Glaziers' workshops and window makers need one person to take a pane off a flat table, raise it, stand it upright facing away from them, turn it from landscape to portrait and set it in a frame. Today that takes three people. We want an air-powered vacuum lifting attachment for this job.

It hangs from a light workshop crane whose trolley has no hoist, so it must do its own lifting. There is compressed air at the crane but no electricity. The shop has glass dust, and panes may be damp. A single knock on a control must never let a pane go.

Dealers sell and service it, so wearing items should be ones they can order anywhere. We are a small steel fabricator of lifting gear, and can spend at most €5,000 on tooling for any one part.

| Need | Target or limit |
|---|---|
| Load | 300 kg |
| Own lift | 1,200 mm |
| Tilt; turn in the pane's plane | 90°; 90° |
| Grip off the pane's centre | up to 100 mm |
| Holding force, flat and upright (EN 13155) | at least twice the load at the weakest working vacuum |
| One leak, or loss of air | pane stays held and still; operator is warned |
| Smallest pane | 950 × 800 mm |
| Support for long panes | at least 1,600 mm apart |
| Width when moved between bays | 1,000 mm at most |
| Glass to hook pin, fully raised | 2,300 mm at most |
| Own mass (500 kg crane) | 150 kg at most |
| Crane hook | takes a 25 mm pin; 60 mm wide, 30 mm thick under the pin |
| Air | 6 to 8 bar, 10 mm hose |
| Duty | 100 panes a shift |
| Volume | 300 a year |
| Works cost; list price | €4,000; €9,500 |

## Design

**1. Two poses set the loads**

The pane weighs 300 × 9.81 = 2.94 kN. With the machine at its full 150 kg, the lift must raise 4.41 kN. Flat, the cups pull straight up. Upright, the pane hangs by friction and stands out in front of the tilt axis, which governs the tilt drive and the column. I size every drive at 6 bar and check strength at 8.

**2. A stiff column, hung by its rod**

A rope balancer would be lighter. But the centre of an upright pane 20 mm thick is 215 mm ahead of the lift axis, and a rope tied half a metre above it would let the tool lean atan(215/500) = 23°. A rigid air cylinder puts the pivot at the hook pin, 1,842 mm above the pane's centre, and cuts the lean to 6.7° at most.

The rod points up and the barrel travels with the tool. The lift's own hose then stays on the tool, and only one recoil hose, from the hanger to the console, crosses the stroke.

- Bore 125 with a 32 mm rod pulls 11,467 mm² × 0.6 = 6.9 kN. Bore 100 gives 4.42 kN, which leaves nothing for friction.
- Fully out, the guide band and rod bush are 90 mm apart and take an estimated 3.5 kN each. That bends the rod by 315 N m, or 98 MPa. I order long guides: two 20 mm bushes, 1 mm apart, and a 20 mm band.
- The hanger turns on a 51106 thrust bearing. The yoke leaves 70 mm between its legs, and 39 mm under the pin for the hook.

**3. Four cups on two circuits**

Two large cups would be simpler, but one leak could drop the pane. Four cups of 320 mm at −60 kPa hold 4 × 80,425 × 0.06 = 19.3 kN, 6.6 times the load. Upright, with friction of 0.5, that is 9.7 kN, or 3.3 times, and 2.6 times with the pane 100 mm off centre. Cups of 250 mm would give only 1.6 there.

Diagonally opposite cups share a circuit, and each circuit has its own reservoir and non-return valve. The cups stand on 548 × 413 mm, so their lips cover 898 × 763 mm and fit the smallest pane. Each rocks 4° either way to find the glass.

**4. Tilting through a bent lever**

The pane needs 2.94 kN × 0.225 m = 662 N m upright, and the frame and cups add about 70. The cylinder's arm about the hinge is 169 mm flat and 130 mm upright. Bore 125 pushes 7.36 kN, so it gives 956 N m at that worst end. Bore 100 would give 612 and fail.

Flat, only 30 mm of rod shows between the cylinder's nose and the rod eye. Standard caps are about 33 mm longer at each end, so this cylinder is a short build to order. It hangs in spherical bearings, which forgive small errors between the two cheeks.

**5. Turning with a cylinder on the frame**

Turning by hand is cheaper, but a pane held 100 mm off centre needs 294 N m, and the frame's own imbalance adds about 40. A bore 80 cylinder pulls 2.72 kN on an arm of at least 134 mm: 365 N m. Bore 63 would give 226.

It rides on a lengthened frame rail and pulls on a crank fixed to the lever. Two opposed 30208 taper bearings carry the frame's shaft. The lower one sees about 11 kN with the pane upright. A wear-steel peg meets a hydraulic shock absorber at each end of travel.

**6. A frame that passes the door**

Fixed arms for long panes would be some 2.2 m wide over their cups. I use two sockets and plug-in arms instead. The frame is 890 mm over its sockets and 898 over its cups, and the loose arms put their cups 1,818 mm apart. Each arm has one pin hole, because the sockets are too shallow for a second one further in. The arms are bare stainless tube, because paint would scrape off in sockets that leave 1 mm a side.

The frame is a ring of 60 mm square S235 tube with a shaft block in the middle. Cup plates are aluminium, which saves about 23 kg over steel across six.

**7. Plates and tubes, to hold the cost**

Cast side frames would look tidier, but 300 a year does not repay their patterns. The body, lever and cheeks are laser-cut plate, welded or bolted, with bearing seats bored after welding. The rotation cylinder is a stock ISO 15552 unit that any dealer can order; the lift's long guides and the tilt's short caps are made to order. Both are ordered with stock seals, and the long guides with stock bushes and guide strip, because a dealer could not get special ones. Of our own parts, only the cup holder is cast: 1,800 a year repay a sand pattern, and aluminium A356 gives ribbed ears in one piece.

**8. Air that fails safe**

- Every loaded cylinder chamber has a pilot-operated check screwed into its port, so a cut hose moves nothing. The lift is single-acting and sinks by its weight; a manual exhaust lowers it without air.
- The ejector runs all the time. If either reservoir is weaker than −60 kPa, a monitor blows a whistle from stored air and shuts the raising line.
- Release needs the selector and the red button together.
- The console's nose is 849 mm from the lift axis, so the operator stands clear of the frame's four cups.
- The cylinders' hoses leave through a slot in the right cheek; those of the lift and tilt are tied to the lift barrel. The vacuum hoses drop from the console's arm to the frame. There are no cables.

**Making**

- Plates: laser-cut S355 and S235, drilled; paired holes reamed or bored after welding.
- Tubes: sawn, and drilled in jigs where they have holes.
- Pins and shafts: turned 42CrMo4.
- Holders: sand-cast, with a chill under each ear's root, then faced and drilled.
- Cups: bought from a catalogue, nitrile on an aluminium plate, because dealers could not order cups of our own moulding anywhere. The make is still to be chosen; its screw circle and port then set the holes in the holder.
- Console: 2 mm sheet, folded and welded.

**Assembly and service**

1. Weld, bore and coat the weldments; then press in bushes and bearings.
2. Screw the lift cylinder to the backbone from below, before the lever covers the screws.
3. Pin the lever, then the tilt rod; close the cheeks round the trunnions.
4. Bolt on the console, equipped on the bench.
5. Fit the frame, rotation cylinder, cups, hanger and hoses.

The loose arms and hoses are packed under the console, and must come out before the lift is lowered. A cup comes off with one cross screw and its hose. The cheeks are bolted, so the tilt cylinder can be changed. Belly plates open the console.

**Check**

| Target | Verdict |
|---|---|
| 300 kg, 1,200 mm lift | Met on force: 6.9 kN against 4.41, before seal friction; the stroke is 1,200 mm |
| Tilt 90° | Met at the hinge. Hanging free, the pane stays up to 6.7° short of plumb; the operator must press it home. Instead, the tilt must run on to about 97°, with the hinge further forward, or the frame turned to portrait strikes the lift barrel; angle, stroke, arm, stop and the lift rod's bending have to be worked out again |
| Turn 90°, 100 mm off centre | Missed: 365 N m, less a usual tenth for seal friction, is 329 against about 334, before the feet. It needs a larger cylinder: bore 100 would give 593 before friction on the same arm, but its room and mass have to be worked out |
| Twice the load | Flat: met, 6.6, or 4.1 on the worst cup off centre. Upright on dry glass: met, 3.3 centred and about 2.9 at 60° of tilt; 2.6 upright at 100 mm off centre, and about 2.3 there at 60° of tilt. Cups of 250 mm would miss, with 1.6 upright off centre; these hold (320/250)² = 1.64 times as much. Damp glass is to be tested, but a handbook friction of 0.3 predicts only 1.97 centred and 1.6 off centre, so missed, and fold-away feet must carry whichever edge is lowest, all through the turn, until the pane is over its window frame; their reach, mass and load on the turning drive have to be worked out |
| One leak | Flat: met when centred, 3.3; about 2.5 with the pane 100 mm off centre toward a cup that still holds, other directions to be tested. Upright on dry glass: met, 1.6 centred and about 1.5 at 60° of tilt; 1.3 upright at 100 mm off centre, or about 1.2 there at 60° of tilt. Cups of 250 mm would give only 1.0 upright, centred. On damp glass these too give only 1.0 upright, and 0.8 off centre, so missed, and there the feet must hold the pane |
| Loss of air | Checks and reservoirs hold; holding time to be tested. The whistle warns only once a reservoir is weaker than −60 kPa; how long its 0.3 l of air lasts has to be worked out |
| Smallest pane | Met with the cups as drawn: 898 × 763 mm over the lips on 950 × 800, to be checked against the catalogue cup's own lip |
| Long panes | Met: 1,818 mm against 1,600 |
| Width | Met: 898 mm over the cups, or about 907 with their dust covers on; the feet must fold within the 1,000 mm limit |
| Height | Met: 2,067 mm of the 2,300 allowed |
| Mass | Not shown: the pieces add up to an estimated 142 kg of 150, which leaves about 8 kg for the feet, the longer tilt and the larger turning cylinder together; their masses have to be worked out, and the whole weighed |
| Hook, air | Met: 25 mm pin, 70 mm between the legs for 60, 39 mm under the pin for 30; 10 mm push-in inlet, cylinders for 12 bar |
| Duty | Bronze bushes, spherical or rolling bearings in the powered pivots; life to be tested, also that of the vacuum valve in glass dust, as the in-line filters guard only the reservoirs and ejector behind it |
| Cost | Not costed: the works cost has to be worked out against €4,000 and the €9,500 list price, and the holder's pattern quoted against the €5,000 for tooling; a stock rotation cylinder, cut plate and sawn tube serve it |

Other weak spots:

- The rotation cylinder sits 94.5 mm above its pivot's middle. At 8 bar the pin can press on the rail's 4 mm walls with 110 MPa, and bore 100 would make that 172, so the rail needs welded bosses round those holes.
- With the long arms fitted, both extra cups hang on circuit A, so losing it still leaves only two cups. One must move to circuit B, or a long pane's sag on those two be worked out.
- The buffer that stops the upright tilt is only 25 mm across and 7 mm high. How hard it is pressed before the cylinder reaches its own cap is to be tested.

Not yet in the model below:

- Holding up its release: the feet, the larger turning cylinder with bosses at its pivot, and the extra tilt with its hinge further forward.

design.py (build123d, millimetres) builds the pieces and their assembly, and ends with product, the parts list, where each made piece names the folder of its shop programs. Its other words: bodies: what moves as one, the first standing still; joins: how the copies of a body hold; joints: a tree, each at 0 in the pose drawn; after: joints that move first; holds_by: the pair that keeps a setting, or hand, or load; loose: taken away before the rest moves; stops: copies that meet at the end of a range; loops: pins that close a linkage; followers: pushed along until they touch; springs: their two ends; order: each copy with the way it comes from, and how far; show: about six seconds of the product at work; stands: false if it is held, hung or bolted down; mounted: what a wall, door or bench holds; slack: loose by nature, but captive; bends: pressed aside as the other moves; carries: the load of its use; yearly: how many are made in a year; spec: the ratings, loads, sizes and flows of such a product; drives: what moves each axis; tools: tool points with their payload; harnesses: wires and cables with their ends, holds and runs, cut to length; tolerances: datums, sizes and fits that matter, by piece. Part 1 of 4:

FILE: design.py
"""Pneumatic vacuum glass lifter: swivel, 1200 mm lift, 90 degree tilt, 90 degree rotation, six cups."""
from collections import namedtuple
from math import acos, atan2, cos, degrees, dist, hypot, pi, radians, sin, sqrt, tan

from build123d import *


X, Y, Z = Vector(1, 0, 0), Vector(0, 1, 0), Vector(0, 0, 1)
SIDES = (1, -1)
CORNERS = ((1, 1), (-1, 1), (-1, -1), (1, -1))
CUT = Mode.SUBTRACT
DRAFT = 2
PLAY, PRESS = 0.05, 0.05  # running fits, off the shaft; oversize of bought bushes
END_PLAY = 0.5  # a side, between welded or rolled faces
PITCH = {4: 0.7, 5: 0.8, 6: 1, 8: 1.25, 10: 1.5, 12: 1.75, 20: 2.5}
CLEAR = {4: 4.5, 5: 5.5, 6: 6.6, 8: 9, 10: 11, 12: 13.5}
G18, G14, G38, G12 = (9.73, 0.907), (13.16, 1.337), (16.66, 1.337), (20.96, 1.814)  # pipe threads: diameter, pitch; the fittings' taper is left off
AIR_BAR, PEAK_BAR, PAYLOAD = 6, 8, 300

# Cylinders, bought complete and tested: rods, rod threads and bolt squares to ISO 15552
Cyl = namedtuple("Cyl", "name bore stroke wall rod thread thread_len piston band bush square bolt lobe boss cap half nose nose_h port port_z")
LIFT = Cyl("Lift", bore=125, stroke=1200, wall=3.5, rod=32, thread=(27, 2), thread_len=54, piston=34, band=20, bush=41,
           square=110, bolt=12, lobe=12, boss=35, cap=55, half=70, nose=56, nose_h=40, port=G12, port_z=24)
TILT = LIFT._replace(name="Tilt", stroke=290, thread_len=44, piston=24, band=10, bush=25, cap=30, nose_h=35, port=G38, port_z=13)
TURN = Cyl("Rotation", bore=80, stroke=300, wall=3, rod=25, thread=(20, 1.5), thread_len=44, piston=34, band=10, bush=25,
           square=72, bolt=10, lobe=9.5, boss=26, cap=36, half=50, nose=45, nose_h=29, port=G38, port_z=14)
SPIGOT_H, BAND_Z, BAND_T, ROD_BUSH_WALL, ROD_SEAL_H = 5, 2, 2.5, 3, 12
ROD_BUSHES, ROD_BUSH_GAP = {LIFT: 2, TILT: 1, TURN: 1}, 1  # stock bushes in one seat, and the gap between them
ROD_FLAT_H, ROD_FLAT_DEPTH = 12, 2
NEEDLE, NEEDLE_DEPTH, PORT_DEPTH, PASSAGE_D = (8, 1), 15, 12, 10
COVER_HEAD_H, COVER_GRIP = 26, 24
CAP_FLANGE, CAP_RIB, CAP_RECESS, CAST_R = 6, 9, 5, 2
LOBE_GROOVE, BARREL_RIB = (4, 6), (5, 3)

# Hanger
YOKE_Z, YOKE_T, YOKE_W, YOKE_DEPTH, YOKE_TURN = 1932, 15, 90, 60, 30
LEG_T = 10
LEG_H = 130
CLAMP_HOLES = (8, 58)
SWIVEL_D, THRUST_D, THRUST_H, THRUST_SEAT, SWIVEL_BUSH_D = 30, 47, 11, 2, 34  # seats of a 51106 thrust bearing
STEM_Z, STEM_D, STEM_SHOULDER, STEM_LEN, STEM_THREAD, STEM_END_D = 1742, 36, 189, 250, (24, 2), 20
STEM_RELIEF_D, STEM_RELIEF_W = 21, 4
STEM_PORT_Z, STEM_SCREW_Z = 143, 12
ROD_ENGAGED, ROD_NUT_H, SWIVEL_NUT_H, SWIVEL_NUT_CROWN = 34, 13.5, 24, 6

# Body: points of side plates are (y, z) from the tilt pin
HINGE_Y, HINGE_Z, PIN_D = -10, 225, 25
TRUNNION, STOP_BAR, CLIP_SCREW = (-196, 432), (-82, 91), (-116, 217)
CRANK = (-176, 105)  # the cylinder's arm is 169 with the pane flat and 130 upright: 956 N m at 6 bar against 730
BODY_HALF, BODY_TOP, BACKBONE_T, BACKBONE_LEN, LUG_T = 95, 305, 15, 144, 12
CHEEK_T, RING_T, RING_D, RING_BORE, PIN_WINDOW = 10, 6, 80, 38, 36
GE_D, GE_OUTER_W, GE_INNER_W, GE_BALL_D, RING_SEAT = 42, 16, 20, 35.5, 4  # GE25 spherical plain bearings, ISO 12240-1
LUG_SCREWS = ((-6, 55), (31, 36), (-45, 35))
LUG_PINS = [(31 * cos(radians(a)), 31 * sin(radians(a))) for a in (90, 210, 330)]
CONSOLE_SCREWS = ((-180, 169), (-173, 107))
SIGHT_SLOT, HOSE_SLOT = ((-175, 332), (-172, 274), 26), ((-154, 213), (-150, 162), 30)
BUSH_D, BUSH_H, BUSH_FLANGE = 35, 15, 5
STOP_BAR_D, STOP_SLEEVE_D, STOP_SLOPE, BUFFER_Y = 20, 30, 40, 45
COLLAR_H, COLLAR_HALF, COLLAR_BULGE, COLLAR_Z, JOURNAL_END, SHOULDER_D = 42, 74, 80, 147, 112, 30
ROOT_D, ROOT_END = 37, 77
TIE_ROD_IN, TIE_ROD_OUT, TIE_ROD_THREAD, TIE_NUT_H = 19, 13, 22, 10.8

# Lever and hub
LEVER_X, LEVER_T, LEVER_HEEL, LEVER_TOE, BOSS_D, BOSS_LEN = 50, 12, 35, -75, 50, 26
EYE_W, EYE_T, EYE_LEN, EYE_ENGAGED, EYE_BUSH_D, WRAPPED_FLANGE = 45, 40, 56, 28, 28, 1.5
CRANK_Z, CRANK_T, CRANK_R, ROD_END = 150, 12, 26, (145, -150)
ROD_END_W, ROD_END_LEN, ROD_END_ENGAGED = 25, 77, 26
HUB_Z, HUB_H, HUB_D, HUB_SEAT, HUB_WAIST = 113, 80, 96, 79.97, 71
SHAFT_D, COLLAR_D, BEARING_D, BEARING_T, SHAFT_THREAD = 40, 50, 80, 19.75, (40, 1.5)  # 30208 bearings and KM8 nuts
BEARING_LOW, BEARING_HIGH, SEAL_RING_H, SHAFT_THREAD_LEN = 123, 180, 12, 13
PEG, PEG_D, PEG_H, PEG_SPIGOT, CRANK_BLEND_Y = Vector(37, -85), 30, 34, 20, -122
STOP_T, STOP_W, STOP_H, STOP_Z, STOP_BEHIND = 25, 45, 30, 15, 84  # blocks, and how far each stands behind its absorber's face
STOP_EAR, STOP_SLIT, STOP_SCREW_X, STOP_SCREW_Z = 27.5, 2, 20, 24  # their clamps
ABSORBER_THREAD, ABSORBER_LEN, ABSORBER_STROKE, PLUNGER_D, PLUNGER_LEN = (25, 1.5), 110, 23, 10, 50

# Frame
TUBE, TUBE_WALL, ARM_WALL, TUBE_R, FRAME_Z = 60, 4, 3, 5, 80
RAIL_X, CROSS_Y, RAIL_END, ARM_LEN, SOCKET_END, SOCKET_PIN_X, BRANCH_X = 160, 135, 266, 197, 445, 372, 330
BLOCK_LEN, BLOCK_BORE = 70, 40.03
PIVOT_Y, PIVOT_D, PIVOT_BUSH_D, KEEPER_R, TONGUE_W, TONGUE_H, TONGUE_NOSE, TONGUE_BEVEL = 242, 20, 23, 19, 35, 48, 18, 8
BRACKET_GAP, BRACKET_T, BRACKET_W, BRACKET_DROP = 32, 15, 96, 122
DISTRIBUTOR_X, DISTRIBUTOR_SCREWS, BRANCH_SCREWS = -45, 12, ((21, 19), (-21, -19))

# Cups: heights from the lips
CUP_INSET, CUP_D, LIP_D = 78, 320, 350
PLATE_Z, PLATE_T, PLATE_RIM, COVER_T = 20, 12, 5, 1
HOLDER_D, HOLDER_T, EAR_GAP, EAR_T, EAR_H, EAR_CHORD, HOLDER_RIB_X = 178, 10, 64, 11, 70, 150, 28
CUP_SCREW_R, CUP_SCREW_ANGLES, CUP_PORT_Y, SPOT_DEPTH = 77, (45, 90, 135, 225, 270, 315), 56, 1.5
ROCKER_SLEEVE_D, ROCKER_BORE, EAR_SPOT_DEPTH = 14, 14.2, 2.4
CHILL_D, CHILL_Y = 50, 56  # the holder's casting is chilled under each ear's root and the flange beyond
SPRING_X, SPRING_D, SPRING_WIRE, SPRING_POCKET, SPRING_PRELOAD, ROCK = 55, 16, 1.4, 6, 6, 4
EXT, EXT_WALL, EXT_R, EXT_LEN, EXT_HOLE = 50, 2, 4, 700, 85  # the sockets are deep enough for an end hole only
LOOSE_ARMS = ((222, -683, 5.5), (-274, -480, 2.5))

# Console
SHEET, BEND_R = 2, 2
DECK_Z, DECK_REAR, ARM_BOTTOM, HEAD_HALF, HEAD_REAR = 408, -245, 275, 147, -597
SHOULDER_CHAMFER, SLOPE, NOSE_Y, NOSE_Z, NOSE_R, NOSE_RETURN = 27, 42, -804, 304, 45, 30
HANDLE_D, HANDLE_WALL, HANDLE_R, HANDLE_X, HANDLE_Z, HANDLE_FRONT, HANDLE_REAR = 25, 2, 60, 292, 322, -803, -567
TOP_LEVER, SIDE_LEVER, VALVE_SCREWS = (82, -722), (-739, 316), ((-13, 54), (-13, 78), (13, 66))
SELECTOR = (-700, 370)
GAUGE_AT, BUTTON_AT, GAUGE_HOLE, LEVER_HOLE, PANEL_HOLE = (0, 56), (-116, 50), 54, 31, 22.5
EJECTOR_AT, EJECTOR_SCREWS = (-74, -668), (22, 38)
DECK_HOLE_X, DECK_HOLE_D, REGULATOR_Y, REGULATOR_Z = 54, 14, -452, 550
POST_Y, POST_W, POST_DEPTH, POST_H, POST_SCREW_X, POST_SCREW_Z, POST_FOOT, POST_FOOT_T = -403, 50, 20, 195, 11, 183, 12, 6
DATA_PLATE, DATA_PLATE_AT = (114, 94, 0.5), (-86, -702)
RIB_W, RIB_T, RIB_HOLES, UNIT_Z, UNIT_X, BLOCK_EAR = 20, 6, (-85, -15, 15, 85), 392, 50, 35
UNIT_RIBS, BELLY_RIBS, TAB_YS, TAB_LEN = (-545, -420), (-583, -275), (-760, -642), 28
BELLY_T, DOUBLER_T, STAY_W = 1.5, 5, 40
RESERVOIR_X, RESERVOIR_D, RESERVOIR_FOOT, RECEIVER_D, RECEIVER_LEN = 42, 82, 42, 50, 220

# Worked out from the sizes above
FRAME_TOP, FRAME_BOTTOM, FRAME_HALF = FRAME_Z + TUBE / 2, FRAME_Z - TUBE / 2, RAIL_X + TUBE / 2
ARM_ROOT_Y = CROSS_Y + TUBE / 2 - TUBE / sqrt(2)
CUP_X, CUP_Y = (v + (ARM_LEN - CUP_INSET) / sqrt(2) for v in (FRAME_HALF, ARM_ROOT_Y))
HOLDER_Z = PLATE_Z + PLATE_T
SPRING_Z = HOLDER_Z + HOLDER_T - SPRING_POCKET
EAR_FACE = EAR_GAP / 2 + EAR_T - EAR_SPOT_DEPTH
CRANK_TOP = CRANK_Z + CRANK_T
TURN_Z = CRANK_TOP + ROD_END_W / 2
STEM_JOURNAL = YOKE_Z + YOKE_T - THRUST_SEAT + THRUST_H - STEM_Z
CHEEK_FACE, LUG_X = BODY_HALF + CHEEK_T, BODY_HALF - LUG_T
GE_X = CHEEK_FACE + RING_SEAT - GE_OUTER_W / 2
SHOULDER_END = GE_X - GE_INNER_W / 2 - END_PLAY
HEAD_BOTTOM = NOSE_Z - NOSE_R + SHEET
CREASE_Y = NOSE_Y + ((DECK_Z - NOSE_Z) * cos(radians(SLOPE)) - NOSE_R) / sin(radians(SLOPE))
TAB_X = HEAD_HALF - SHEET - TAB_LEN + RIB_W / 2
STAY_Z = ARM_BOTTOM + BELLY_T + RIB_T


# ---------------------------------------------------------------- places

def at(origin, z=Z, x=None):
    return Plane(origin, x_dir=x, z_dir=z).location


def point(place, x=0, y=0, z=0):
    return (place * Pos(x, y, z)).position


def way(place, v=Z):
    return point(place, *v) - point(place)


def side_point(x, yz=(0, 0)):
    return Vector(x, HINGE_Y + yz[0], HINGE_Z + yz[1])


def on_side(x, yz=(0, 0), s=1):
    """On the tilt axis or a point of the side plates, x out from the middle on side s, facing outward."""
    return at(side_point(s * x, yz), X * s, Y)


def on_slope(x, down):
    return Pos(x, CREASE_Y, DECK_Z) * Rot(SLOPE, 0, 0) * Pos(0, -down, 0)


def barrel_len(c):
    return c.stroke + c.piston + 2 * SPIGOT_H


def bolt_points(c):
    return [(i * c.square / 2, j * c.square / 2) for i, j in CORNERS]


FLIP = Rot(0, 180, 0)
TILT_WAY = (side_point(0, CRANK) - side_point(0, TRUNNION)).normalized()
PIVOT, BALL = Vector(RAIL_X, PIVOT_Y, TURN_Z), Vector(*ROD_END, TURN_Z)
TURN_WAY = (BALL - PIVOT).normalized()
BRACKET = at(PIVOT, TURN_WAY, Z.cross(TURN_WAY))
TURN_BACK = BRACKET_GAP + BRACKET_T + TURN.cap + barrel_len(TURN)
# A cylinder's frame: z from the barrel's rear end toward the rod, ports toward +y
BARREL = {LIFT: Pos(0, 0, BODY_TOP + LIFT.cap),
          TILT: at(side_point(0, TRUNNION), TILT_WAY, TILT_WAY.cross(X)) * Pos(0, 0, -COLLAR_Z),
          TURN: BRACKET * Pos(0, 0, -TURN_BACK)}
EXTENDED = {LIFT: 0, TILT: 1.5, TURN: TURN.stroke - 2.5}
ENGAGED = {LIFT: ROD_ENGAGED, TILT: EYE_ENGAGED, TURN: ROD_END_ENGAGED}
FITTING_Z = {LIFT: STEM_Z - BODY_TOP - LIFT.cap, TILT: COLLAR_Z + dist(TRUNNION, CRANK) - EYE_LEN, TURN: TURN_BACK + (BALL - PIVOT).length - ROD_END_LEN}
PISTON = {c: BARREL[c] * Pos(0, 0, SPIGOT_H + EXTENDED[c]) for c in BARREL}
FRONT = {c: BARREL[c] * Pos(0, 0, barrel_len(c)) for c in BARREL}
REAR = {c: BARREL[c] * FLIP for c in BARREL}
ROD_FITTING = {c: BARREL[c] * Pos(0, 0, FITTING_Z[c]) for c in BARREL}
YOKE = Pos(0, 0, YOKE_Z) * Rot(0, 0, YOKE_TURN)
STEM = Pos(0, 0, STEM_Z) * Rot(0, 0, 180)
ARM_WAYS = ((1, -1), (1, 1), (-1, 1), (-1, -1))
CUPS = [Pos(i * CUP_X, j * CUP_Y) * Rot(0, 0, a) for (i, j), a in zip(ARM_WAYS, (-45, 225, 135, 45))]
LOOSE_CUPS = [Pos(x, y) * Rot(0, 0, a) * lay for (x, y, a), lay in zip(LOOSE_ARMS, (Location(), Pos(0, 0, FRAME_Z + EXT / 2) * FLIP))]
ALL_CUPS = CUPS + LOOSE_CUPS
VALVES = [at((HEAD_HALF, *SIDE_LEVER), X, -Z), Pos(*TOP_LEVER, DECK_Z), at((-HEAD_HALF, *SIDE_LEVER), -X, Z)]  # lift, tilt, rotation
VALVE_SCREW_PLACES = [[v * Pos(s * x, y) for x, y in VALVE_SCREWS] for v, s in zip(VALVES, (-1, 1, 1))]
SELECTOR_PLACE = at((-HEAD_HALF, *SELECTOR), -X, Z)
GAUGE, BUTTON = on_slope(*GAUGE_AT), on_slope(*BUTTON_AT)
EJECTOR = Pos(*EJECTOR_AT, DECK_Z - SHEET) * Rot(0, 0, -90)
REGULATOR = Pos(0, REGULATOR_Y, REGULATOR_Z)
MANIFOLD, INTERLOCK = (Pos(UNIT_X, y, UNIT_Z) for y in UNIT_RIBS)
MONITOR = Pos(-UNIT_X, UNIT_RIBS[0], UNIT_Z)
VACUUM_VALVE = Pos(0, UNIT_RIBS[0] - RIB_W / 2 - BODY_HALF + SHEET, UNIT_Z) * Rot(0, 0, 90)
RESERVOIRS = [Pos(s * RESERVOIR_X, BELLY_RIBS[0], STAY_Z + RESERVOIR_FOOT) for s in SIDES]  # circuits A and B
RECEIVER = at((SHEET + DOUBLER_T - HEAD_HALF, NOSE_Y, NOSE_Z), X, Y)
DISTRIBUTOR = Pos(DISTRIBUTOR_X, -CROSS_Y - TUBE / 2, FRAME_Z)
BRANCHES = [Rot(0, 0, a) * Pos(BRANCH_X, 0, FRAME_TOP) for a in (0, 180)]


# ---------------------------------------------------------------- features

Bore = namedtuple("Bore", "at along d depth pitch blind sink", defaults=(0, False, 0))


def tapped(start, along, thread, depth, blind=False):
    d, pitch = thread if isinstance(thread, tuple) else (thread, PITCH[thread])
    return Bore(start, along, d, depth, pitch, blind)


def tap_drill(d, pitch):
    return round((d - pitch) * 10 + 0.01) / 10


def drill_point(d):
    return d / 2 / tan(radians(59))


def spin(outline, place=Location(), mode=Mode.ADD):
    """Revolves an outline of (radius, height) about the z of place."""
    with BuildSketch(Plane.XZ, mode=Mode.PRIVATE) as half:
        Polygon(*[p for p, q in zip(outline, [*outline[1:], outline[0]]) if dist(p, q) > 1e-6], align=None)
    revolve(place * half.sketch.face(), Axis(point(place), way(place)), mode=mode)


def rod(d, z0, z1, place=Location(), mode=Mode.ADD, edge=0, bore=0):
    """A cylinder or ring, its edges broken by edge."""
    r, b, e = d / 2, bore / 2, edge if bore else 0
    spin([(b + e, z0), (r - edge, z0), (r, z0 + edge), (r, z1 - edge), (r - edge, z1), (b + e, z1), (b, z1 - e), (b, z0 + e)], place, mode)


def block(x0, x1, y0, y1, z0, z1, r=0, mode=Mode.ADD):
    pad(rectangle(x0, x1, y0, y1, r), z0, z1, mode=mode)


def pad(face, z0, z1, plane=Plane.XY, mode=Mode.ADD, taper=0):
    extrude(plane.offset(z0) * face, z1 - z0, dir=plane.z_dir, taper=taper, mode=mode)


def belt(circles):
    """The outline drawn anticlockwise round circles (x, y, r); a negative r is a hollow, 0 a corner."""
    normals = [atan2(b[1] - a[1], b[0] - a[0]) - acos(round((a[2] - b[2]) / dist(a[:2], b[:2]), 12)) for a, b in zip(circles, [*circles[1:], circles[0]])]
    rim = lambda c, angle: (c[0] + c[2] * cos(angle), c[1] + c[2] * sin(angle))
    with BuildSketch(mode=Mode.PRIVATE) as sketch:
        with BuildLine():
            for k, c in enumerate(circles):
                come, go = normals[k - 1], normals[k]
                if c[2]:
                    swept = (go - come) % (2 * pi) - 2 * pi * (c[2] < 0)
                    ThreePointArc(rim(c, come), rim(c, come + swept / 2), rim(c, go))
                if dist(rim(c, go), end := rim(circles[(k + 1) % len(circles)], go)) > 1e-6:
                    Line(rim(c, go), end)
        make_face()
    return sketch.face()


def rectangle(x0, x1, y0, y1, r=0):
    return belt([(x1 - r, y0 + r, r), (x1 - r, y1 - r, r), (x0 + r, y1 - r, r), (x0 + r, y0 + r, r)])


def hexagon(flats, z0, z1, mode=Mode.ADD):
    pad(belt([(flats / sqrt(3) * cos(k * pi / 3), flats / sqrt(3) * sin(k * pi / 3), 0) for k in range(6)]), z0, z1, mode=mode)


def drill(holes):
    """Drilled, countersunk and tapped holes; a blind thread has three pitches of core hole under it."""
    for h in holes:
        r, core = h.d / 2, tap_drill(h.d, h.pitch) / 2 if h.pitch else h.d / 2
        mouth = [(h.sink / 2, -1), (h.sink / 2, 0), (r, h.sink / 2 - r)] if h.sink else [(r, -1)]
        floor = h.depth + 3 * h.pitch
        end = [(core, h.depth), (core, floor), (0, floor + drill_point(2 * core))] if h.blind else [(0, h.depth)]
        spin([(0, -1), *mouth, (r, h.depth), *end], at(h.at, h.along), CUT)


def through(points, d, t, pitch=0, sink=0):
    return [Bore((x, y, t), -Z, d, t, pitch, False, sink) for x, y in points]


def make_ring(bore, d, h, edge=0):
    with BuildPart() as ring:
        rod(d, 0, h, bore=bore, edge=edge)
    return ring.part


CLIP_GROOVE_W, CLIP_GROOVE_DEPTH, CLIP_T, PIN_END = 1.3, 0.55, 1.2, 5  # DIN 471


def make_clip_pin(d, half):
    """A pin with a circlip groove at half to each side of its middle."""
    with BuildPart() as pin:
        rod(d - PLAY, -half - PIN_END, half + PIN_END, edge=1)
        for z in (half, -half - CLIP_GROOVE_W):
            rod(d, z, z + CLIP_GROOVE_W, bore=d - 2 * CLIP_GROOVE_DEPTH, mode=CUT)
    return pin.part


# ---------------------------------------------------------------- cylinders
# Bought units; their seals and cushions are left undrawn

def barrel_section(c):
    """Round tube with four lobes for the cover bolts."""
    r, blend, reach = c.bore / 2 + c.wall, c.lobe - 3, c.square / sqrt(2)
    across = c.lobe + blend
    along = sqrt((r + blend) ** 2 - across ** 2)
    lobe = [(0, 0, r), (along, -across, -blend), (reach, 0, c.lobe), (along, across, -blend)]
    outline = belt([(*tuple(Vector(x, y).rotate(Axis.Z, a))[:2], q) for a in (45, 135, 225, 315) for x, y, q in lobe])
    with BuildSketch() as section:
        add(outline)
        for s in SIDES:  # rails for sensor clips, beside each lobe
            with PolarLocations(r, 4, 45 + s * (degrees(atan2(across, along)) + 3)):
                Rectangle(*BARREL_RIB)
        Circle(c.bore / 2, mode=CUT)
        with PolarLocations(reach, 4, 45):
            Circle(tap_drill(c.bolt, PITCH[c.bolt]) / 2, mode=CUT)
        with PolarLocations(reach + c.lobe, 4, 45):
            Rectangle(*LOBE_GROOVE, mode=CUT)
    return section.face()


def barrel_holes(c):
    return [tapped((x, y, z), along, c.bolt, COVER_GRIP + 4) for x, y in bolt_points(c) for z, along in ((0, Z), (barrel_len(c), -Z))]


def make_barrel(c):
    with BuildPart() as barrel:
        if c is TILT:
            rod(c.bore + 2 * c.wall, 0, barrel_len(c), bore=c.bore)
        else:
            extrude(barrel_section(c), barrel_len(c), dir=Z)
            drill(barrel_holes(c))
    return barrel.part


def port_place(c, front):
    """The tilt's lower port faces the lift cylinder, where its valve stands clear of the cheeks"""
    return at((-c.half, 0, c.port_z), -X, Z) if c is TILT and front else at((0 if c is TILT else -8, c.half, c.port_z), Y, Z)


def needle_place(c, front):
    s = 1 if front else -1
    return at((s * c.half, -8, c.port_z), X * s) if c is TILT else at((12, c.half, c.port_z), Y)


def plug_place(front):
    s = 1 if front else -1
    return at((s * TILT.half, 24, TILT.port_z), X * s)


def cap_top(c, front):
    return c.cap + c.nose_h * front


def cap_threads(c, front):
    """Port, cushion needle and, on the tilt cylinder, the plugged second port."""
    seats = [(port_place(c, front), c.port, PORT_DEPTH), (needle_place(c, front), NEEDLE, NEEDLE_DEPTH), *[(plug_place(front), c.port, PORT_DEPTH)] * (c is TILT)]
    return [tapped(point(place), -way(place), thread, depth, True) for place, thread, depth in seats]


def rod_bush_z(c):
    return cap_top(c, True) - ROD_SEAL_H - c.bush


def cone(d, z0, z1, place=Location()):
    spin([(0, z0), (d / 2, z0), (d / 2 - abs(z1 - z0) * tan(radians(DRAFT)), z1), (0, z1)], place)


def inside_corners(solid):
    faces = [(face, face.edges()) for face in solid.faces()]
    normals = lambda edge: [face.normal_at(edge @ 0.5) for face, edges in faces if any(edge.is_same(other) for other in edges)]
    return [edge for edge in solid.edges() if len(ns := normals(edge)) == 2 and ns[0].dot(ns[1]) < 0.95 and solid.is_inside(edge @ 0.5 + (ns[0] - ns[1]) * 0.2)]


def port_boss(c):
    return rectangle(-40, 40, 20, c.half, 10) if c is TURN else rectangle(-30, 30, 0, c.half, 3)


def cap_casting(c):
    """A die-cast cap above its joint face."""
    top, reach = c.cap, c.square / sqrt(2)
    with BuildPart() as cap:
        if c is TILT:
            rim = c.half - 8.5
            pad(rectangle(-c.half, c.half, -c.half, c.half, 10), 0, top, taper=DRAFT / 2)
            pad(rectangle(-rim, rim, -rim, rim, 6.5), c.cap - CAP_RECESS, top, mode=CUT, taper=-15)
            spin([(0, c.cap - CAP_RECESS), (40, c.cap - CAP_RECESS), (38, top), (0, top)])
            for x, y in bolt_points(c):
                cone(27, c.cap - CAP_RECESS, top, Pos(x, y))
        else:
            r, hub = c.bore / 2 + c.wall + 2, c.nose + 10
            spin([(0, 0), (r, 0), (r - 0.3, CAP_FLANGE), (hub / 2 - 6, c.cap * 0.55), (0, c.cap * 0.55)])
            cone(hub, 0, top)
            for x, y in bolt_points(c):
                cone(c.boss, 0, top, Pos(x, y))
            for angle in (45, 135):
                pad(Rot(0, 0, angle) * rectangle(-reach, reach, -CAP_RIB / 2 - 1, CAP_RIB / 2 + 1), 0, c.cap - 7, taper=DRAFT)
            pad(port_boss(c), 0, min(c.port_z + 20, c.cap - 7), taper=DRAFT / 2)
        fillet(inside_corners(cap.part.solid()), CAST_R)
        if c is TILT:
            for angle in (45, 135):
                pad(Rot(0, 0, angle) * rectangle(-reach, reach, -CAP_RIB / 2, CAP_RIB / 2), top - CAP_RECESS, top - 1, taper=15)
    return cap.part


def cover_head_d(c):
    return c.bolt + 6


def make_cap(c, front):
    casting, top, port = cap_casting(c), cap_top(c, front), port_place(c, front)
    with BuildPart() as cap:
        add(casting)
        rod(c.bore, -SPIGOT_H, 0)
        if front:
            spin([(0, c.cap), (c.nose / 2, c.cap), (c.nose / 2, top - 1), (c.nose / 2 - 1, top), (0, top)])
            rod(c.rod + 1, 0, top, mode=CUT)
            rod(c.rod + 2 * ROD_BUSH_WALL, rod_bush_z(c), rod_bush_z(c) + c.bush, mode=CUT)
        rod(c.rod + 12, -SPIGOT_H, c.port_z + 8, mode=CUT)
        drill([*cap_threads(c, front), Bore(point(port), -way(port), PASSAGE_D, c.half - 10), *through(bolt_points(c), CLEAR[c.bolt], c.cap)])
        if c is not TILT:
            drill([Bore((x, y, c.cap), -Z, cover_head_d(c) + 1, COVER_HEAD_H + 1) for x, y in bolt_points(c)])
    return cap.part


def rod_tip(c):
    """The rod's outer end, from the piston's rear face."""
    return round(FITTING_Z[c] + ENGAGED[c] - SPIGOT_H - EXTENDED[c])


def make_piston_rod(c):
    """The one-piece chromed rod, with its piston."""
    tip = rod_tip(c)
    shoulder, r, outer = tip - c.thread_len, c.rod / 2, c.thread[0] / 2
    with BuildPart() as piston_rod:
        spin([(0, 0), (r, 0), (r, shoulder - 3), (r - 1, shoulder), (outer, shoulder), (outer, tip - 1.5), (outer - 1.5, tip), (0, tip)])
        for place in (Location(), Rot(0, 0, 180)):  # spanner flats
            pad(place * rectangle(r - ROD_FLAT_DEPTH, r + 1, -r, r), shoulder - ROD_FLAT_H, shoulder, mode=CUT)
        rod(c.bore - 2, 0, c.piston, edge=0.5)
        rod(c.bore, BAND_Z, BAND_Z + c.band, bore=c.bore - 2 * BAND_T, mode=CUT)
    return piston_rod.part


def make_guide_band(c):
    """Fully out with the rated pane upright, the lift's band and bush each take 3.5 kN: 1.4 and 2.8 MPa"""
    return make_ring(c.bore - 2 * BAND_T, c.bore - 0.1, c.band)


def rod_bush_len(c):
    return (c.bush + ROD_BUSH_GAP) / ROD_BUSHES[c] - ROD_BUSH_GAP


def make_rod_bush(c):
    return make_ring(c.rod + PLAY, c.rod + 2 * ROD_BUSH_WALL, rod_bush_len(c))


def tie_rod_len(front):
    return (barrel_len(TILT) - COLLAR_Z if front else COLLAR_Z) - COLLAR_H / 2 + TIE_ROD_IN + TILT.cap + TIE_ROD_OUT


def make_tie_rod(front):
    with BuildPart() as tie_rod:
        rod(TILT.bolt, 0, tie_rod_len(front), edge=1.2)
    return tie_rod.part


COLLAR_BORE = TILT.bore + 2 * TILT.wall + 0.6
COLLAR_HOLES = [tapped((x, y, COLLAR_H / 2), -Z, TILT.bolt, COLLAR_H) for x, y in bolt_points(TILT)]


def collar_casting():
    c = COLLAR_HALF - 16
    outline = belt([(c, c - 3, 16), (0, COLLAR_BULGE - 60, 60), (-c, c - 3, 16), (-c, 3 - c, 16), (0, 60 - COLLAR_BULGE, 60), (c, 3 - c, 16)])
    with BuildPart() as collar:
        pad(outline, 0, COLLAR_H / 2, taper=DRAFT)
        fillet(collar.faces().sort_by(Axis.Z)[-1].edges(), 2)
        mirror(about=Plane.XY)
    return collar.part


def make_trunnion_collar():
    casting = collar_casting()
    with BuildPart() as collar:
        add(casting)
        rod(ROOT_D, -ROOT_END, ROOT_END, at((0, 0, 0), X))
        rod(SHOULDER_D, -SHOULDER_END, SHOULDER_END, at((0, 0, 0), X))
        rod(PIN_D - PLAY, -JOURNAL_END, JOURNAL_END, at((0, 0, 0), X), edge=1)
        rod(COLLAR_BORE, -COLLAR_H, COLLAR_H, mode=CUT)
        drill([*COLLAR_HOLES, *(Bore(X * (s * JOURNAL_END), X * -s, 3.15, 6, blind=True, sink=6.7) for s in SIDES)])
    return collar.part


EYE_THREAD = tapped((EYE_LEN, 0, 0), -X, TILT.thread, EYE_ENGAGED + 3, True)
EYE_DRAIN = Bore((EYE_LEN, 0, 0), -X, 9, EYE_LEN - EYE_BUSH_D / 2 + 2)


def eye_outline():
    return belt([(EYE_LEN, -EYE_W / 2, 0), (EYE_LEN, EYE_W / 2, 0), (0, 0, EYE_W / 2)])


def make_tilt_rod_eye():
    with BuildPart() as eye:
        pad(eye_outline(), -EYE_T / 2, EYE_T / 2)
        rod(EYE_BUSH_D, -EYE_T, EYE_T, mode=CUT)
        drill([EYE_THREAD, EYE_DRAIN])
    return eye.part


# ---------------------------------------------------------------- hanger

def make_yoke_base():
    half = YOKE_W / 2 - LEG_T
    with BuildPart() as base:
        block(-half, half, -YOKE_DEPTH / 2, YOKE_DEPTH / 2, 0, YOKE_T)
        rod(SWIVEL_BUSH_D, 0, YOKE_T, mode=CUT)
        rod(THRUST_D + 0.2, YOKE_T - THRUST_SEAT, YOKE_T, mode=CUT)
    return base.part


LEG_THREADS = through([(0, YOKE_T + z) for z in CLAMP_HOLES], 5, LEG_T, PITCH[5])
LEG_EYE = through([(0, YOKE_T + LEG_H)], PIN_D, LEG_T)


def make_yoke_leg():
    r = YOKE_DEPTH / 2
    with BuildPart() as leg:
        pad(belt([(-r, 0, 0), (r, 0, 0), (0, YOKE_T + LEG_H, r)]), 0, LEG_T)
        drill(LEG_THREADS + LEG_EYE)
    return leg.part


TROLLEY_PIN_HALF, HINGE_PIN_HALF, CRANK_PIN_HALF = YOKE_W / 2 + END_PLAY, BODY_HALF + END_PLAY, LEVER_X + LEVER_T + END_PLAY


def make_trolley_pin():
    return make_clip_pin(PIN_D, TROLLEY_PIN_HALF)


STEM_SOCKET = tapped((0, 0, 0), Z, LIFT.thread, ROD_ENGAGED + 4, True)
STEM_INLET = tapped((0, 0, STEM_LEN), -Z, G14, PORT_DEPTH, True)
STEM_PASSAGE = Bore((0, 0, STEM_LEN), -Z, 10, STEM_LEN - STEM_PORT_Z + 6, blind=True)
STEM_CROSS_HOLES = [tapped((STEM_D / 2, 0, STEM_PORT_Z), -X, G14, 10, True), tapped((STEM_D / 2, 0, STEM_SCREW_Z), -X, 6, 8)]
STEM_THREAD_END = STEM_JOURNAL + SWIVEL_NUT_H + 1
STEM_CLIP_Z, STEM_GROOVE_D = STEM_THREAD_END + 0.5, 19  # DIN 471


def make_swivel_stem():
    """The journal runs right through the thrust bearing. A socket from above tightens the nut on the journal's end, against a spanner on the rod's lock nut; a circlip traps it."""
    r, journal, thread, end = STEM_D / 2, (SWIVEL_D - PLAY) / 2, STEM_THREAD[0] / 2, STEM_END_D / 2
    with BuildPart() as stem:
        spin([(0, 0), (r - 0.5, 0), (r, 0.5), (r, STEM_SHOULDER - 0.5), (r - 0.5, STEM_SHOULDER), (journal, STEM_SHOULDER), (journal, STEM_JOURNAL - 0.5), (journal - 0.5, STEM_JOURNAL),
              (thread, STEM_JOURNAL), (thread, STEM_THREAD_END - 1.5), (thread - 1.5, STEM_THREAD_END), (end, STEM_THREAD_END), (end, STEM_LEN - 1), (end - 1, STEM_LEN), (0, STEM_LEN)])
        rod(STEM_D, STEM_JOURNAL, STEM_JOURNAL + STEM_RELIEF_W, bore=STEM_RELIEF_D, mode=CUT)
        rod(STEM_D, STEM_CLIP_Z, STEM_CLIP_Z + CLIP_GROOVE_W, bore=STEM_GROOVE_D, mode=CUT)
        drill([STEM_SOCKET, STEM_INLET, STEM_PASSAGE, *STEM_CROSS_HOLES])
    return stem.part


# ---------------------------------------------------------------- body

BACKBONE_HOLES = through(bolt_points(LIFT), CLEAR[12], BACKBONE_T, sink=27) + through([(0, BUFFER_Y)], 8, BACKBONE_T, PITCH[8])


def make_backbone_plate():
    with BuildPart() as plate:
        block(-LUG_X, LUG_X, -BACKBONE_LEN / 2, BACKBONE_LEN / 2, 0, BACKBONE_T)
        block(-32, 32, -45, 22, 0, BACKBONE_T, 16, CUT)
        drill(BACKBONE_HOLES)
    return plate.part


LUG_PIN_HOLES, CHEEK_PIN_HOLES = (through(LUG_PINS, 6, t) for t in (LUG_T, CHEEK_T))
LUG_HOLES = through(LUG_SCREWS, 8, LUG_T, PITCH[8]) + LUG_PIN_HOLES
LUG_EYE = through([(0, 0)], PIN_D, LUG_T)


def make_hinge_lug():
    top, rear, front = BODY_TOP - HINGE_Z, BACKBONE_LEN / 2 - HINGE_Y - 4, -BACKBONE_LEN / 2 - HINGE_Y
    with BuildPart() as lug:
        pad(belt([(0, 0, 42), (rear - 20, 45, 20), (rear, top, 0), (front, top, 0), (front + 20, 35, 20)]), 0, LUG_T)
        drill(LUG_HOLES + LUG_EYE)
    return lug.part


CHEEK_HOLES = through([*LUG_SCREWS, *CONSOLE_SCREWS, CLIP_SCREW], CLEAR[8], CHEEK_T) + through([STOP_BAR], CLEAR[10], CHEEK_T) + CHEEK_PIN_HOLES
GE_SEAT = GE_D - 0.02  # M7
CHEEK_EYE = through([TRUNNION], GE_SEAT, CHEEK_T)
RING_EYE = Bore((0, 0, 0), Z, GE_SEAT, RING_SEAT)


def make_cheek():
    with BuildPart() as cheek:
        pad(belt([(3, 3, 64), (-57, 196, -40), (*TRUNNION, 52), (-152, 100, 50)]), 0, CHEEK_T)
        for a, b, width in (SIGHT_SLOT, HOSE_SLOT):
            pad(belt([(*a, width / 2), (*b, width / 2)]), 0, CHEEK_T, mode=CUT)
        drill(CHEEK_HOLES + CHEEK_EYE + through([(0, 0)], PIN_WINDOW, CHEEK_T))
    return cheek.part


def make_cheek_ring():
    with BuildPart() as ring:
        rod(RING_D, 0, RING_T, bore=RING_BORE)
        drill([RING_EYE])
    return ring.part


STOP_BAR_HOLES = [tapped((0, 0, s * BODY_HALF), Z * -s, 10, 20, True) for s in SIDES]


def make_stop_bar():
    with BuildPart() as bar:
        rod(STOP_BAR_D, -BODY_HALF, BODY_HALF, edge=0.5)
        drill(STOP_BAR_HOLES)
    return bar.part


def make_hinge_pin():
    return make_clip_pin(PIN_D, HINGE_PIN_HALF)


# ---------------------------------------------------------------- lever and hub

LEVER_EYE = through([CRANK], PIN_D, LEVER_T)
CRANK_EYE = through([ROD_END], 20.2, CRANK_T)


def make_lever_plate():
    foot, top = CRANK_TOP - HINGE_Z, CRANK[1] + 30
    on_stop_face = lambda z: (STOP_BAR[0] + ((STOP_BAR[1] - z) * cos(radians(STOP_SLOPE)) - STOP_SLEEVE_D / 2) / sin(radians(STOP_SLOPE)), z, 0)
    with BuildPart() as plate:
        pad(belt([(LEVER_HEEL, foot, 0), (0, 0, LEVER_HEEL), on_stop_face(LEVER_HEEL), on_stop_face(top), (*CRANK, 30), (LEVER_TOE, foot, 0)]), 0, LEVER_T)
        pad(belt([(-72, -2, 20), (-126, 58, 17)]), 0, LEVER_T, mode=CUT)
        drill(through([(0, 0)], BOSS_D + 0.3, LEVER_T) + LEVER_EYE)
    return plate.part


def make_hinge_boss():
    return make_ring(BUSH_D, BOSS_D, BOSS_LEN, 0.8)


def make_crank_plate():
    half, front, rear = LEVER_X + LEVER_T + 9, HINGE_Y + LEVER_TOE - 9, HINGE_Y + LEVER_HEEL + 6
    along = Vector(*ROD_END).normalized()
    edge = (CRANK_R + 10) / along.X  # the blends lie on the plate's edges and on the tongue's
    slope = along.Y / along.X
    with BuildPart() as plate:
        pad(belt([(half - 5, rear - 5, 5), (5 - half, rear - 5, 5), (5 - half, front + 5, 5), ((CRANK_BLEND_Y + edge) / slope, CRANK_BLEND_Y, -10),
                  (*ROD_END, CRANK_R), (half + 10, slope * (half + 10) + edge, -10)]), 0, CRANK_T)
        drill(through([(0, 0)], HUB_D + 0.3, CRANK_T) + CRANK_EYE + through([(PEG.X, PEG.Y)], PEG_SPIGOT + 0.2, CRANK_T))
    return plate.part


HUB_LOW_SEAT, HUB_HIGH_SEAT = BEARING_LOW + BEARING_T - HUB_Z, BEARING_HIGH - BEARING_T - HUB_Z


def make_hub():
    with BuildPart() as hub:
        rod(HUB_D, 0, HUB_H, bore=HUB_SEAT, edge=1)
        rod(HUB_SEAT, HUB_LOW_SEAT, HUB_HIGH_SEAT, bore=HUB_WAIST)
    return hub.part


def make_stop_peg():
    with BuildPart() as peg:
        rod(PEG_D, -PEG_H, 0, edge=0.5)
        rod(PEG_SPIGOT, -1, CRANK_T - 2, edge=0.5)
    return peg.part


def make_crank_pin():
    return make_clip_pin(PIN_D, CRANK_PIN_HALF)


def make_crank_spacer():
    return make_ring(PIN_D + 0.5, 35, LEVER_X - EYE_T / 2 - WRAPPED_FLANGE - END_PLAY, 0.5)


SHAFT_TOP, SHAFT_BOTTOM = BEARING_HIGH + SEAL_RING_H + SHAFT_THREAD_LEN - FRAME_TOP, -TUBE - SHAFT_THREAD_LEN
SHAFT_SLOT_W, SHAFT_SLOT_DEPTH = 6, 2.5  # for the tongues of the MB8 tab washers


def make_rotation_shaft():
    with BuildPart() as shaft:
        rod(SHAFT_D, SHAFT_BOTTOM, SHAFT_TOP, edge=1.2)
        rod(COLLAR_D, 0, BEARING_LOW - FRAME_TOP, edge=0.8)
        for end, s in ((SHAFT_TOP, -1), (SHAFT_BOTTOM, 1)):
            slot = belt([(0, end, SHAFT_SLOT_W / 2), (0, end + s * SHAFT_THREAD_LEN, SHAFT_SLOT_W / 2)])
            pad(slot, SHAFT_D / 2 - SHAFT_SLOT_DEPTH, SHAFT_D, Plane.YZ, CUT)
    return shaft.part


def make_seal_ring():
    return make_ring(SHAFT_D + PLAY, COLLAR_D, SEAL_RING_H, 0.8)


# ---------------------------------------------------------------- frame

TubeCut = namedtuple("TubeCut", "x0 x1 start end holes size wall r", defaults=(0, 0, (), TUBE, TUBE_WALL, TUBE_R))


def make_tube(cut):
    """Square tube along x, its ends mitred by the angles start and end."""
    with BuildPart() as tube:
        with BuildSketch(Plane.YZ.offset(cut.x0 - cut.size)):
            RectangleRounded(cut.size, cut.size, cut.r)
            offset(amount=-cut.wall, mode=CUT)
        extrude(amount=cut.x1 - cut.x0 + 2 * cut.size)
        split(bisect_by=Plane((cut.x0, 0, 0), z_dir=(1, -tan(radians(cut.start)), 0)))
        split(bisect_by=Plane((cut.x1, 0, 0), z_dir=(-1, tan(radians(cut.end)), 0)))
        drill(cut.holes)
    return tube.part


def cross_hole(x, size, d):
    return Bore((x, size / 2, 0), -Y, d, size)


def vent(x):
    return Bore((x, 0, -TUBE / 2), Z, 5, TUBE_WALL + 1)


PIVOT_HOLE = Bore((PIVOT_Y, 0, -TUBE / 2), Z, PIVOT_D, TUBE)
KEEPER_HOLE = tapped((PIVOT_Y, KEEPER_R, -TUBE / 2), Z, 4, TUBE_WALL + 1)
FRONT_TUBE_HOLES = [tapped((DISTRIBUTOR_X + s * DISTRIBUTOR_SCREWS, -TUBE / 2, 0), Y, 4, TUBE_WALL + 1) for s in SIDES]
SPINE_LEN = CROSS_Y - TUBE / 2 - BLOCK_LEN / 2
ARM_HOLES = [cross_hole(ARM_LEN - CUP_INSET, TUBE, ROCKER_BORE)]
SOCKET_HOLES = [cross_hole(SOCKET_PIN_X - FRAME_HALF, TUBE, CLEAR[10]),
                *(tapped((BRANCH_X - FRAME_HALF + x, y, TUBE / 2), -Z, 4, TUBE_WALL + 1) for x, y in BRANCH_SCREWS)]
EXTENSION_HOLES = [cross_hole(0, EXT, ROCKER_BORE), cross_hole(CUP_INSET - EXT_LEN + EXT_HOLE, EXT, CLEAR[10])]
LONG_RAIL = TubeCut(-CROSS_Y, RAIL_END, 45, 0, [PIVOT_HOLE, KEEPER_HOLE])
SHORT_RAIL = TubeCut(-CROSS_Y, CROSS_Y, 45, -45)
FRONT_TUBE = TubeCut(-RAIL_X, RAIL_X, 45, -45, FRONT_TUBE_HOLES)
REAR_TUBE = TubeCut(TUBE / 2 - RAIL_X, RAIL_X, 0, -45)
SPINE_TUBE = TubeCut(0, SPINE_LEN, holes=[vent(SPINE_LEN / 2)])
DIAGONAL_ARM = TubeCut(0, ARM_LEN, 45, 0, ARM_HOLES, wall=ARM_WALL)
ARM_SOCKET = TubeCut(0, SOCKET_END - FRAME_HALF, holes=SOCKET_HOLES)
EXTENSION_ARM = TubeCut(CUP_INSET - EXT_LEN, CUP_INSET, holes=EXTENSION_HOLES, size=EXT, wall=EXT_WALL, r=EXT_R)


def make_long_rail():
    return make_tube(LONG_RAIL)


def make_short_rail():
    return make_tube(SHORT_RAIL)


def make_front_tube():
    return make_tube(FRONT_TUBE)


def make_rear_tube():
    return make_tube(REAR_TUBE)


def make_spine_tube():
    return make_tube(SPINE_TUBE)


def make_cup_arm():
    return make_tube(DIAGONAL_ARM)


def make_arm_socket():
    return make_tube(ARM_SOCKET)


def make_extension_arm():
    return make_tube(EXTENSION_ARM)


def make_shaft_block():
    with BuildPart() as shaft_block:
        Box(BLOCK_LEN, TUBE, TUBE)
        Hole(BLOCK_BORE / 2)
    return shaft_block.part


STOP_HOLE = [tapped((0, STOP_Z, STOP_T), -Z, ABSORBER_THREAD, STOP_T)]
STOP_SCREW_HOLES = [Bore((-STOP_SCREW_X, STOP_H, STOP_T / 2), -Y, d, STOP_H - floor) for d, floor in ((10, STOP_SCREW_Z), (CLEAR[5], STOP_Z))]
STOP_SCREW_THREAD = tapped((-STOP_SCREW_X, STOP_Z, STOP_T / 2), -Y, 5, 9, True)


def make_stop_block():
    """Slit on one side: a screw clamps the absorber's thread once the stop is set."""
    with BuildPart() as stop:
        block(-STOP_EAR, STOP_W - STOP_EAR, 0, STOP_H, 0, STOP_T)
        block(-STOP_EAR, 0, STOP_Z - STOP_SLIT / 2, STOP_Z + STOP_SLIT / 2, 0, STOP_T, mode=CUT)
        drill([*STOP_HOLE, *STOP_SCREW_HOLES, STOP_SCREW_THREAD])
    return stop.part


BRACKET_HOLES = through(bolt_points(TURN), CLEAR[10], BRACKET_T)


def make_bracket_plate():
    with BuildPart() as plate:
        block(-BRACKET_W / 2, BRACKET_W / 2, -BRACKET_DROP, BRACKET_W / 2, 0, BRACKET_T, 8)
        drill(BRACKET_HOLES + through([(0, 0)], TURN.nose + 0.5, BRACKET_T))
    return plate.part


def make_bracket_tongue():
    with BuildPart() as tongue:
        block(-BRACKET_GAP, TONGUE_NOSE, -TONGUE_W / 2, TONGUE_W / 2, -TONGUE_H / 2, TONGUE_H / 2)
        chamfer(tongue.faces().sort_by(Axis.X)[0].edges(), TONGUE_BEVEL)
        Hole(PIVOT_BUSH_D / 2)
    return tongue.part


PIVOT_HEAD_D, PIVOT_HEAD_H = 49, 4
PIVOT_KEEPER = [Bore((-KEEPER_R, 0, -PIVOT_HEAD_H), Z, CLEAR[4], PIVOT_HEAD_H)]


def make_pivot_pin():
    with BuildPart() as pin:
        rod(PIVOT_HEAD_D, -PIVOT_HEAD_H, 0, edge=0.5)
        rod(PIVOT_D - PLAY, -2, TUBE + 2, edge=1)
        drill(PIVOT_KEEPER)
    return pin.part


# ---------------------------------------------------------------- cups

CUP_SCREWS = [(CUP_SCREW_R * cos(radians(a)), CUP_SCREW_R * sin(radians(a))) for a in CUP_SCREW_ANGLES]
PLATE_HOLES = through(CUP_SCREWS, 8, PLATE_T, PITCH[8]) + [tapped((0, CUP_PORT_Y, PLATE_T), -Z, G14, PLATE_T)]
ROCKER_Z, ROCKER_SPOT_D, SCREW_SPOT_D, PORT_WINDOW_D = FRAME_Z - HOLDER_Z, 20, 15, 20
HOLDER_HOLES = through(CUP_SCREWS, CLEAR[8], HOLDER_T) + through([(0, s * CUP_PORT_Y) for s in SIDES], PORT_WINDOW_D, HOLDER_T)
SCREW_SPOTS = [Bore((x, y, HOLDER_T), -Z, SCREW_SPOT_D, SPOT_DEPTH) for x, y in CUP_SCREWS]
SPRING_POCKETS = [Bore((s * SPRING_X, 0, HOLDER_T), -Z, SPRING_D + 1, SPRING_POCKET) for s in SIDES]
ROCKER_SPOT = Bore((0, EAR_FACE + EAR_SPOT_DEPTH, ROCKER_Z), -Y, ROCKER_SPOT_D, EAR_SPOT_DEPTH)
ROCKER_HOLE = Bore((0, EAR_FACE, ROCKER_Z), -Y, 10.2, EAR_T)
ROCKER_THREAD = tapped((0, -EAR_GAP / 2, ROCKER_Z), -Y, 10, EAR_T)


def holder_casting(stock=0):
    """A disc with two arched, ribbed ears; stock is left between the ears."""
    inner, outer, lean = EAR_GAP / 2 - stock, EAR_GAP / 2 + EAR_T, tan(radians(DRAFT / 2))
    with BuildPart() as holder:
        with BuildSketch(Plane.XZ):
            with BuildLine():
                ThreePointArc((-EAR_CHORD / 2, HOLDER_T), (0, EAR_H), (EAR_CHORD / 2, HOLDER_T))
                Line((EAR_CHORD / 2, HOLDER_T), (-EAR_CHORD / 2, HOLDER_T))
            make_face()
        extrude(amount=outer + 3, both=True)
        rise = EAR_H + 1 - HOLDER_T
        pad(belt([(inner, HOLDER_T, 0), (outer + 2.2, HOLDER_T, 0), (outer + 3, HOLDER_T + 2.95, -3), (outer - rise * lean, EAR_H + 1, 0), (inner + rise * lean * bool(stock), EAR_H + 1, 0)]),
            -HOLDER_D, HOLDER_D, Plane.YZ, Mode.INTERSECT)
        for x in (HOLDER_RIB_X, -HOLDER_RIB_X):
            loft([Pos(x, 0, HOLDER_T) * rectangle(-4, 4, outer - 4, outer + 24), Pos(x, 0, EAR_H - 10) * rectangle(-2.5, 2.5, outer - 4, outer + 1)], ruled=True)
        mirror(about=Plane.XZ)
        cone(HOLDER_D, 0, HOLDER_T)
    return holder.part

def make_cup_holder():
    casting = holder_casting()
    with BuildPart() as holder:
        add(casting)
        drill([*HOLDER_HOLES, *SCREW_SPOTS, *SPRING_POCKETS, ROCKER_SPOT, ROCKER_HOLE, ROCKER_THREAD])
    return holder.part


def make_cup_plate():
    with BuildPart() as plate:
        spin([(0, 0), (CUP_D / 2, 0), (CUP_D / 2, PLATE_RIM), (HOLDER_D / 2, PLATE_T), (0, PLATE_T)])
        drill(PLATE_HOLES)
    return plate.part


PAD_T, PAD_RINGS, PAD_RING_H, PAD_PORT_D = 4, (30, 75, 105, 135), 6, 8


def make_cup_rubber():
    """Sealing lip and a pad with four slotted rings that bear on the glass; z = 0 is the bonded face."""
    r, lip, low = CUP_D / 2, LIP_D / 2, COVER_T - PLATE_Z
    with BuildPart() as rubber:
        for q in PAD_RINGS:
            spin([(q - 4, -PAD_T), (q - 3, -PAD_T - PAD_RING_H), (q + 3, -PAD_T - PAD_RING_H), (q + 4, -PAD_T)])
        block(-r, r, -3, 3, low, 0, mode=CUT)
        block(-3, 3, -r, r, low, 0, mode=CUT)
        spin([(0, -PAD_T), (r - 7, -PAD_T), (lip - 3, low), (lip, low), (lip, low + 1), (r, 0), (0, 0)])
        rod(PAD_PORT_D, -PAD_T, 0, Pos(0, CUP_PORT_Y), CUT)
    return rubber.part


def spring_len(tube):
    return FRAME_Z - tube / 2 - SPRING_Z


def make_cup_spring(tube):
    return make_ring(SPRING_D - 2 * SPRING_WIRE, SPRING_D, spring_len(tube))


def make_arm_spacer():
    return make_ring(ROCKER_BORE, 20, (EAR_GAP - EXT) / 2 - END_PLAY, 0.5)


def make_rocker_sleeve():
    """Clamped between the ears; the arm rocks on it."""
    return make_ring(ROCKER_HOLE.d, ROCKER_SLEEVE_D, EAR_GAP, 0.4)


# ---------------------------------------------------------------- console

def console_profile(inset, rear):
    """Side view (y, z): deck, sloping panel and round nose."""
    r = BEND_R + SHEET
    return belt([(rear, DECK_Z - inset, 0), (CREASE_Y + r * tan(radians(SLOPE / 2)), DECK_Z - r, r - inset), (NOSE_Y, NOSE_Z, NOSE_R - inset),
                 (rear, NOSE_Z - NOSE_R + inset, 0)])


def console_plan(inset, front=NOSE_Y - 2 * NOSE_R):
    """Top view: the arm, two chamfered shoulders and the head."""
    r = BEND_R + SHEET
    right = [(HEAD_HALF - inset, front, 0), (HEAD_HALF - r, HEAD_REAR - r - SHOULDER_CHAMFER, r - inset), (HEAD_HALF - r - SHOULDER_CHAMFER, HEAD_REAR - r, r - inset),
             (BODY_HALF + BEND_R, HEAD_REAR + BEND_R, -BEND_R - inset), (BODY_HALF - inset, 0, 0)]
    return belt(right + [(-x, y, q) for x, y, q in reversed(right)])


def pierce(places, d):
    for place in places:
        rod(d, -SHEET - 1, 1, place, CUT)


EJECTOR_SCREW_PLACES = [EJECTOR * Pos(-x, 0, SHEET) for x in EJECTOR_SCREWS]
RECEIVER_SCREWS = [(12 * s, -10) for s in SIDES]
RECEIVER_SCREW_PLACES = [at((-HEAD_HALF, NOSE_Y + y, NOSE_Z + z), -X) for y, z in RECEIVER_SCREWS]
POST_FOOT_PLACES = [Pos(x, POST_Y + POST_FOOT, DECK_Z) for x in RIB_HOLES[1:3]]


def make_deck():
    with BuildPart() as deck:
        pad(console_profile(0, DECK_REAR), -HEAD_HALF - 1, HEAD_HALF + 1, Plane.YZ)
        pad(console_profile(SHEET, 0), -HEAD_HALF - 1, HEAD_HALF + 1, Plane.YZ, CUT)
        block(-2 * HEAD_HALF, 2 * HEAD_HALF, NOSE_Y + NOSE_RETURN, 0, 0, NOSE_Z, mode=CUT)
        pad(console_plan(0), 0, 2 * DECK_Z, mode=Mode.INTERSECT)
        pierce([VALVES[1]], LEVER_HOLE)
        pierce(VALVE_SCREW_PLACES[1] + EJECTOR_SCREW_PLACES, CLEAR[4])
        pierce(POST_FOOT_PLACES, CLEAR[5])
        pierce([Pos(s * DECK_HOLE_X, REGULATOR_Y, DECK_Z) for s in SIDES], DECK_HOLE_D)
        pierce([GAUGE], GAUGE_HOLE)
        pierce([BUTTON], PANEL_HOLE)
    return deck.part


def make_console_side(s):
    rear, valve = HINGE_Y + CONSOLE_SCREWS[1][0] + 15, 1 - s
    with BuildPart() as side:
        pad(console_plan(0), 0, DECK_Z)
        pad(console_plan(SHEET), 0, DECK_Z, mode=CUT)
        pad(console_profile(SHEET, rear), *sorted((0, 2 * s * HEAD_HALF)), Plane.YZ, Mode.INTERSECT)
        pad(rectangle(HEAD_REAR + 14, 0, 0, ARM_BOTTOM, 4), -HEAD_HALF, HEAD_HALF, Plane.YZ, CUT)
        pad(rectangle(rear - 9, 0, DECK_Z - 48, 2 * DECK_Z, 4), -HEAD_HALF, HEAD_HALF, Plane.YZ, CUT)  # clears the cheek's hose slot
        pierce([VALVES[valve]], LEVER_HOLE)
        pierce(VALVE_SCREW_PLACES[valve], CLEAR[4])
        pierce([on_side(BODY_HALF, p, s) for p in CONSOLE_SCREWS], CLEAR[8])
        pierce([at((s * x, y, HANDLE_Z), X * s) for x, y in ((HEAD_HALF, HANDLE_FRONT), (BODY_HALF, HANDLE_REAR))], HANDLE_D + 0.3)
        if s < 0:
            pierce([SELECTOR_PLACE], PANEL_HOLE)
            pierce(RECEIVER_SCREW_PLACES, CLEAR[6])
    return side.part


def make_right_side():
    return make_console_side(1)


def make_left_side():
    return make_console_side(-1)


def make_handle():
    """Its ends pass through the side, and are welded to the doubler and the stay behind it."""
    span = HANDLE_REAR - HANDLE_FRONT
    with BuildPart() as handle:
        with BuildLine():
            FilletPolyline((HEAD_HALF - SHEET, 0), (HANDLE_X, 0), (HANDLE_X, span), (BODY_HALF - SHEET, span), radius=HANDLE_R)
        with BuildSketch(Plane.YZ.offset(HEAD_HALF - SHEET)):
            Circle(HANDLE_D / 2)
            Circle(HANDLE_D / 2 - HANDLE_WALL, mode=CUT)
        sweep()
    return handle.part


def make_handle_doubler():
    with BuildPart() as doubler:
        rod(2 * (NOSE_R - SHEET - 1), 0, DOUBLER_T)
        drill(through([(HANDLE_FRONT - NOSE_Y, HANDLE_Z - NOSE_Z)], 6, DOUBLER_T) + through(RECEIVER_SCREWS, CLEAR[8], DOUBLER_T))
    return doubler.part


STAY_LEN = DECK_Z - SHEET - STAY_Z


def make_handle_stay():
    """Backs the handle's rear root, from the belly rib to the deck."""
    with BuildPart() as stay:
        block(-DOUBLER_T / 2, DOUBLER_T / 2, -STAY_W / 2, STAY_W / 2, 0, STAY_LEN)
    return stay.part


RIB_THREADS = through([(x, 0) for x in sorted((*RIB_HOLES, BLOCK_EAR, -BLOCK_EAR))], 5, RIB_T, PITCH[5])
BELLY_RIB_HOLES = [RIB_THREADS[0], RIB_THREADS[-1], *(Bore((s * RESERVOIR_X, 0, 0), Z, CLEAR[5], RIB_T, sink=11.4) for s in SIDES)]
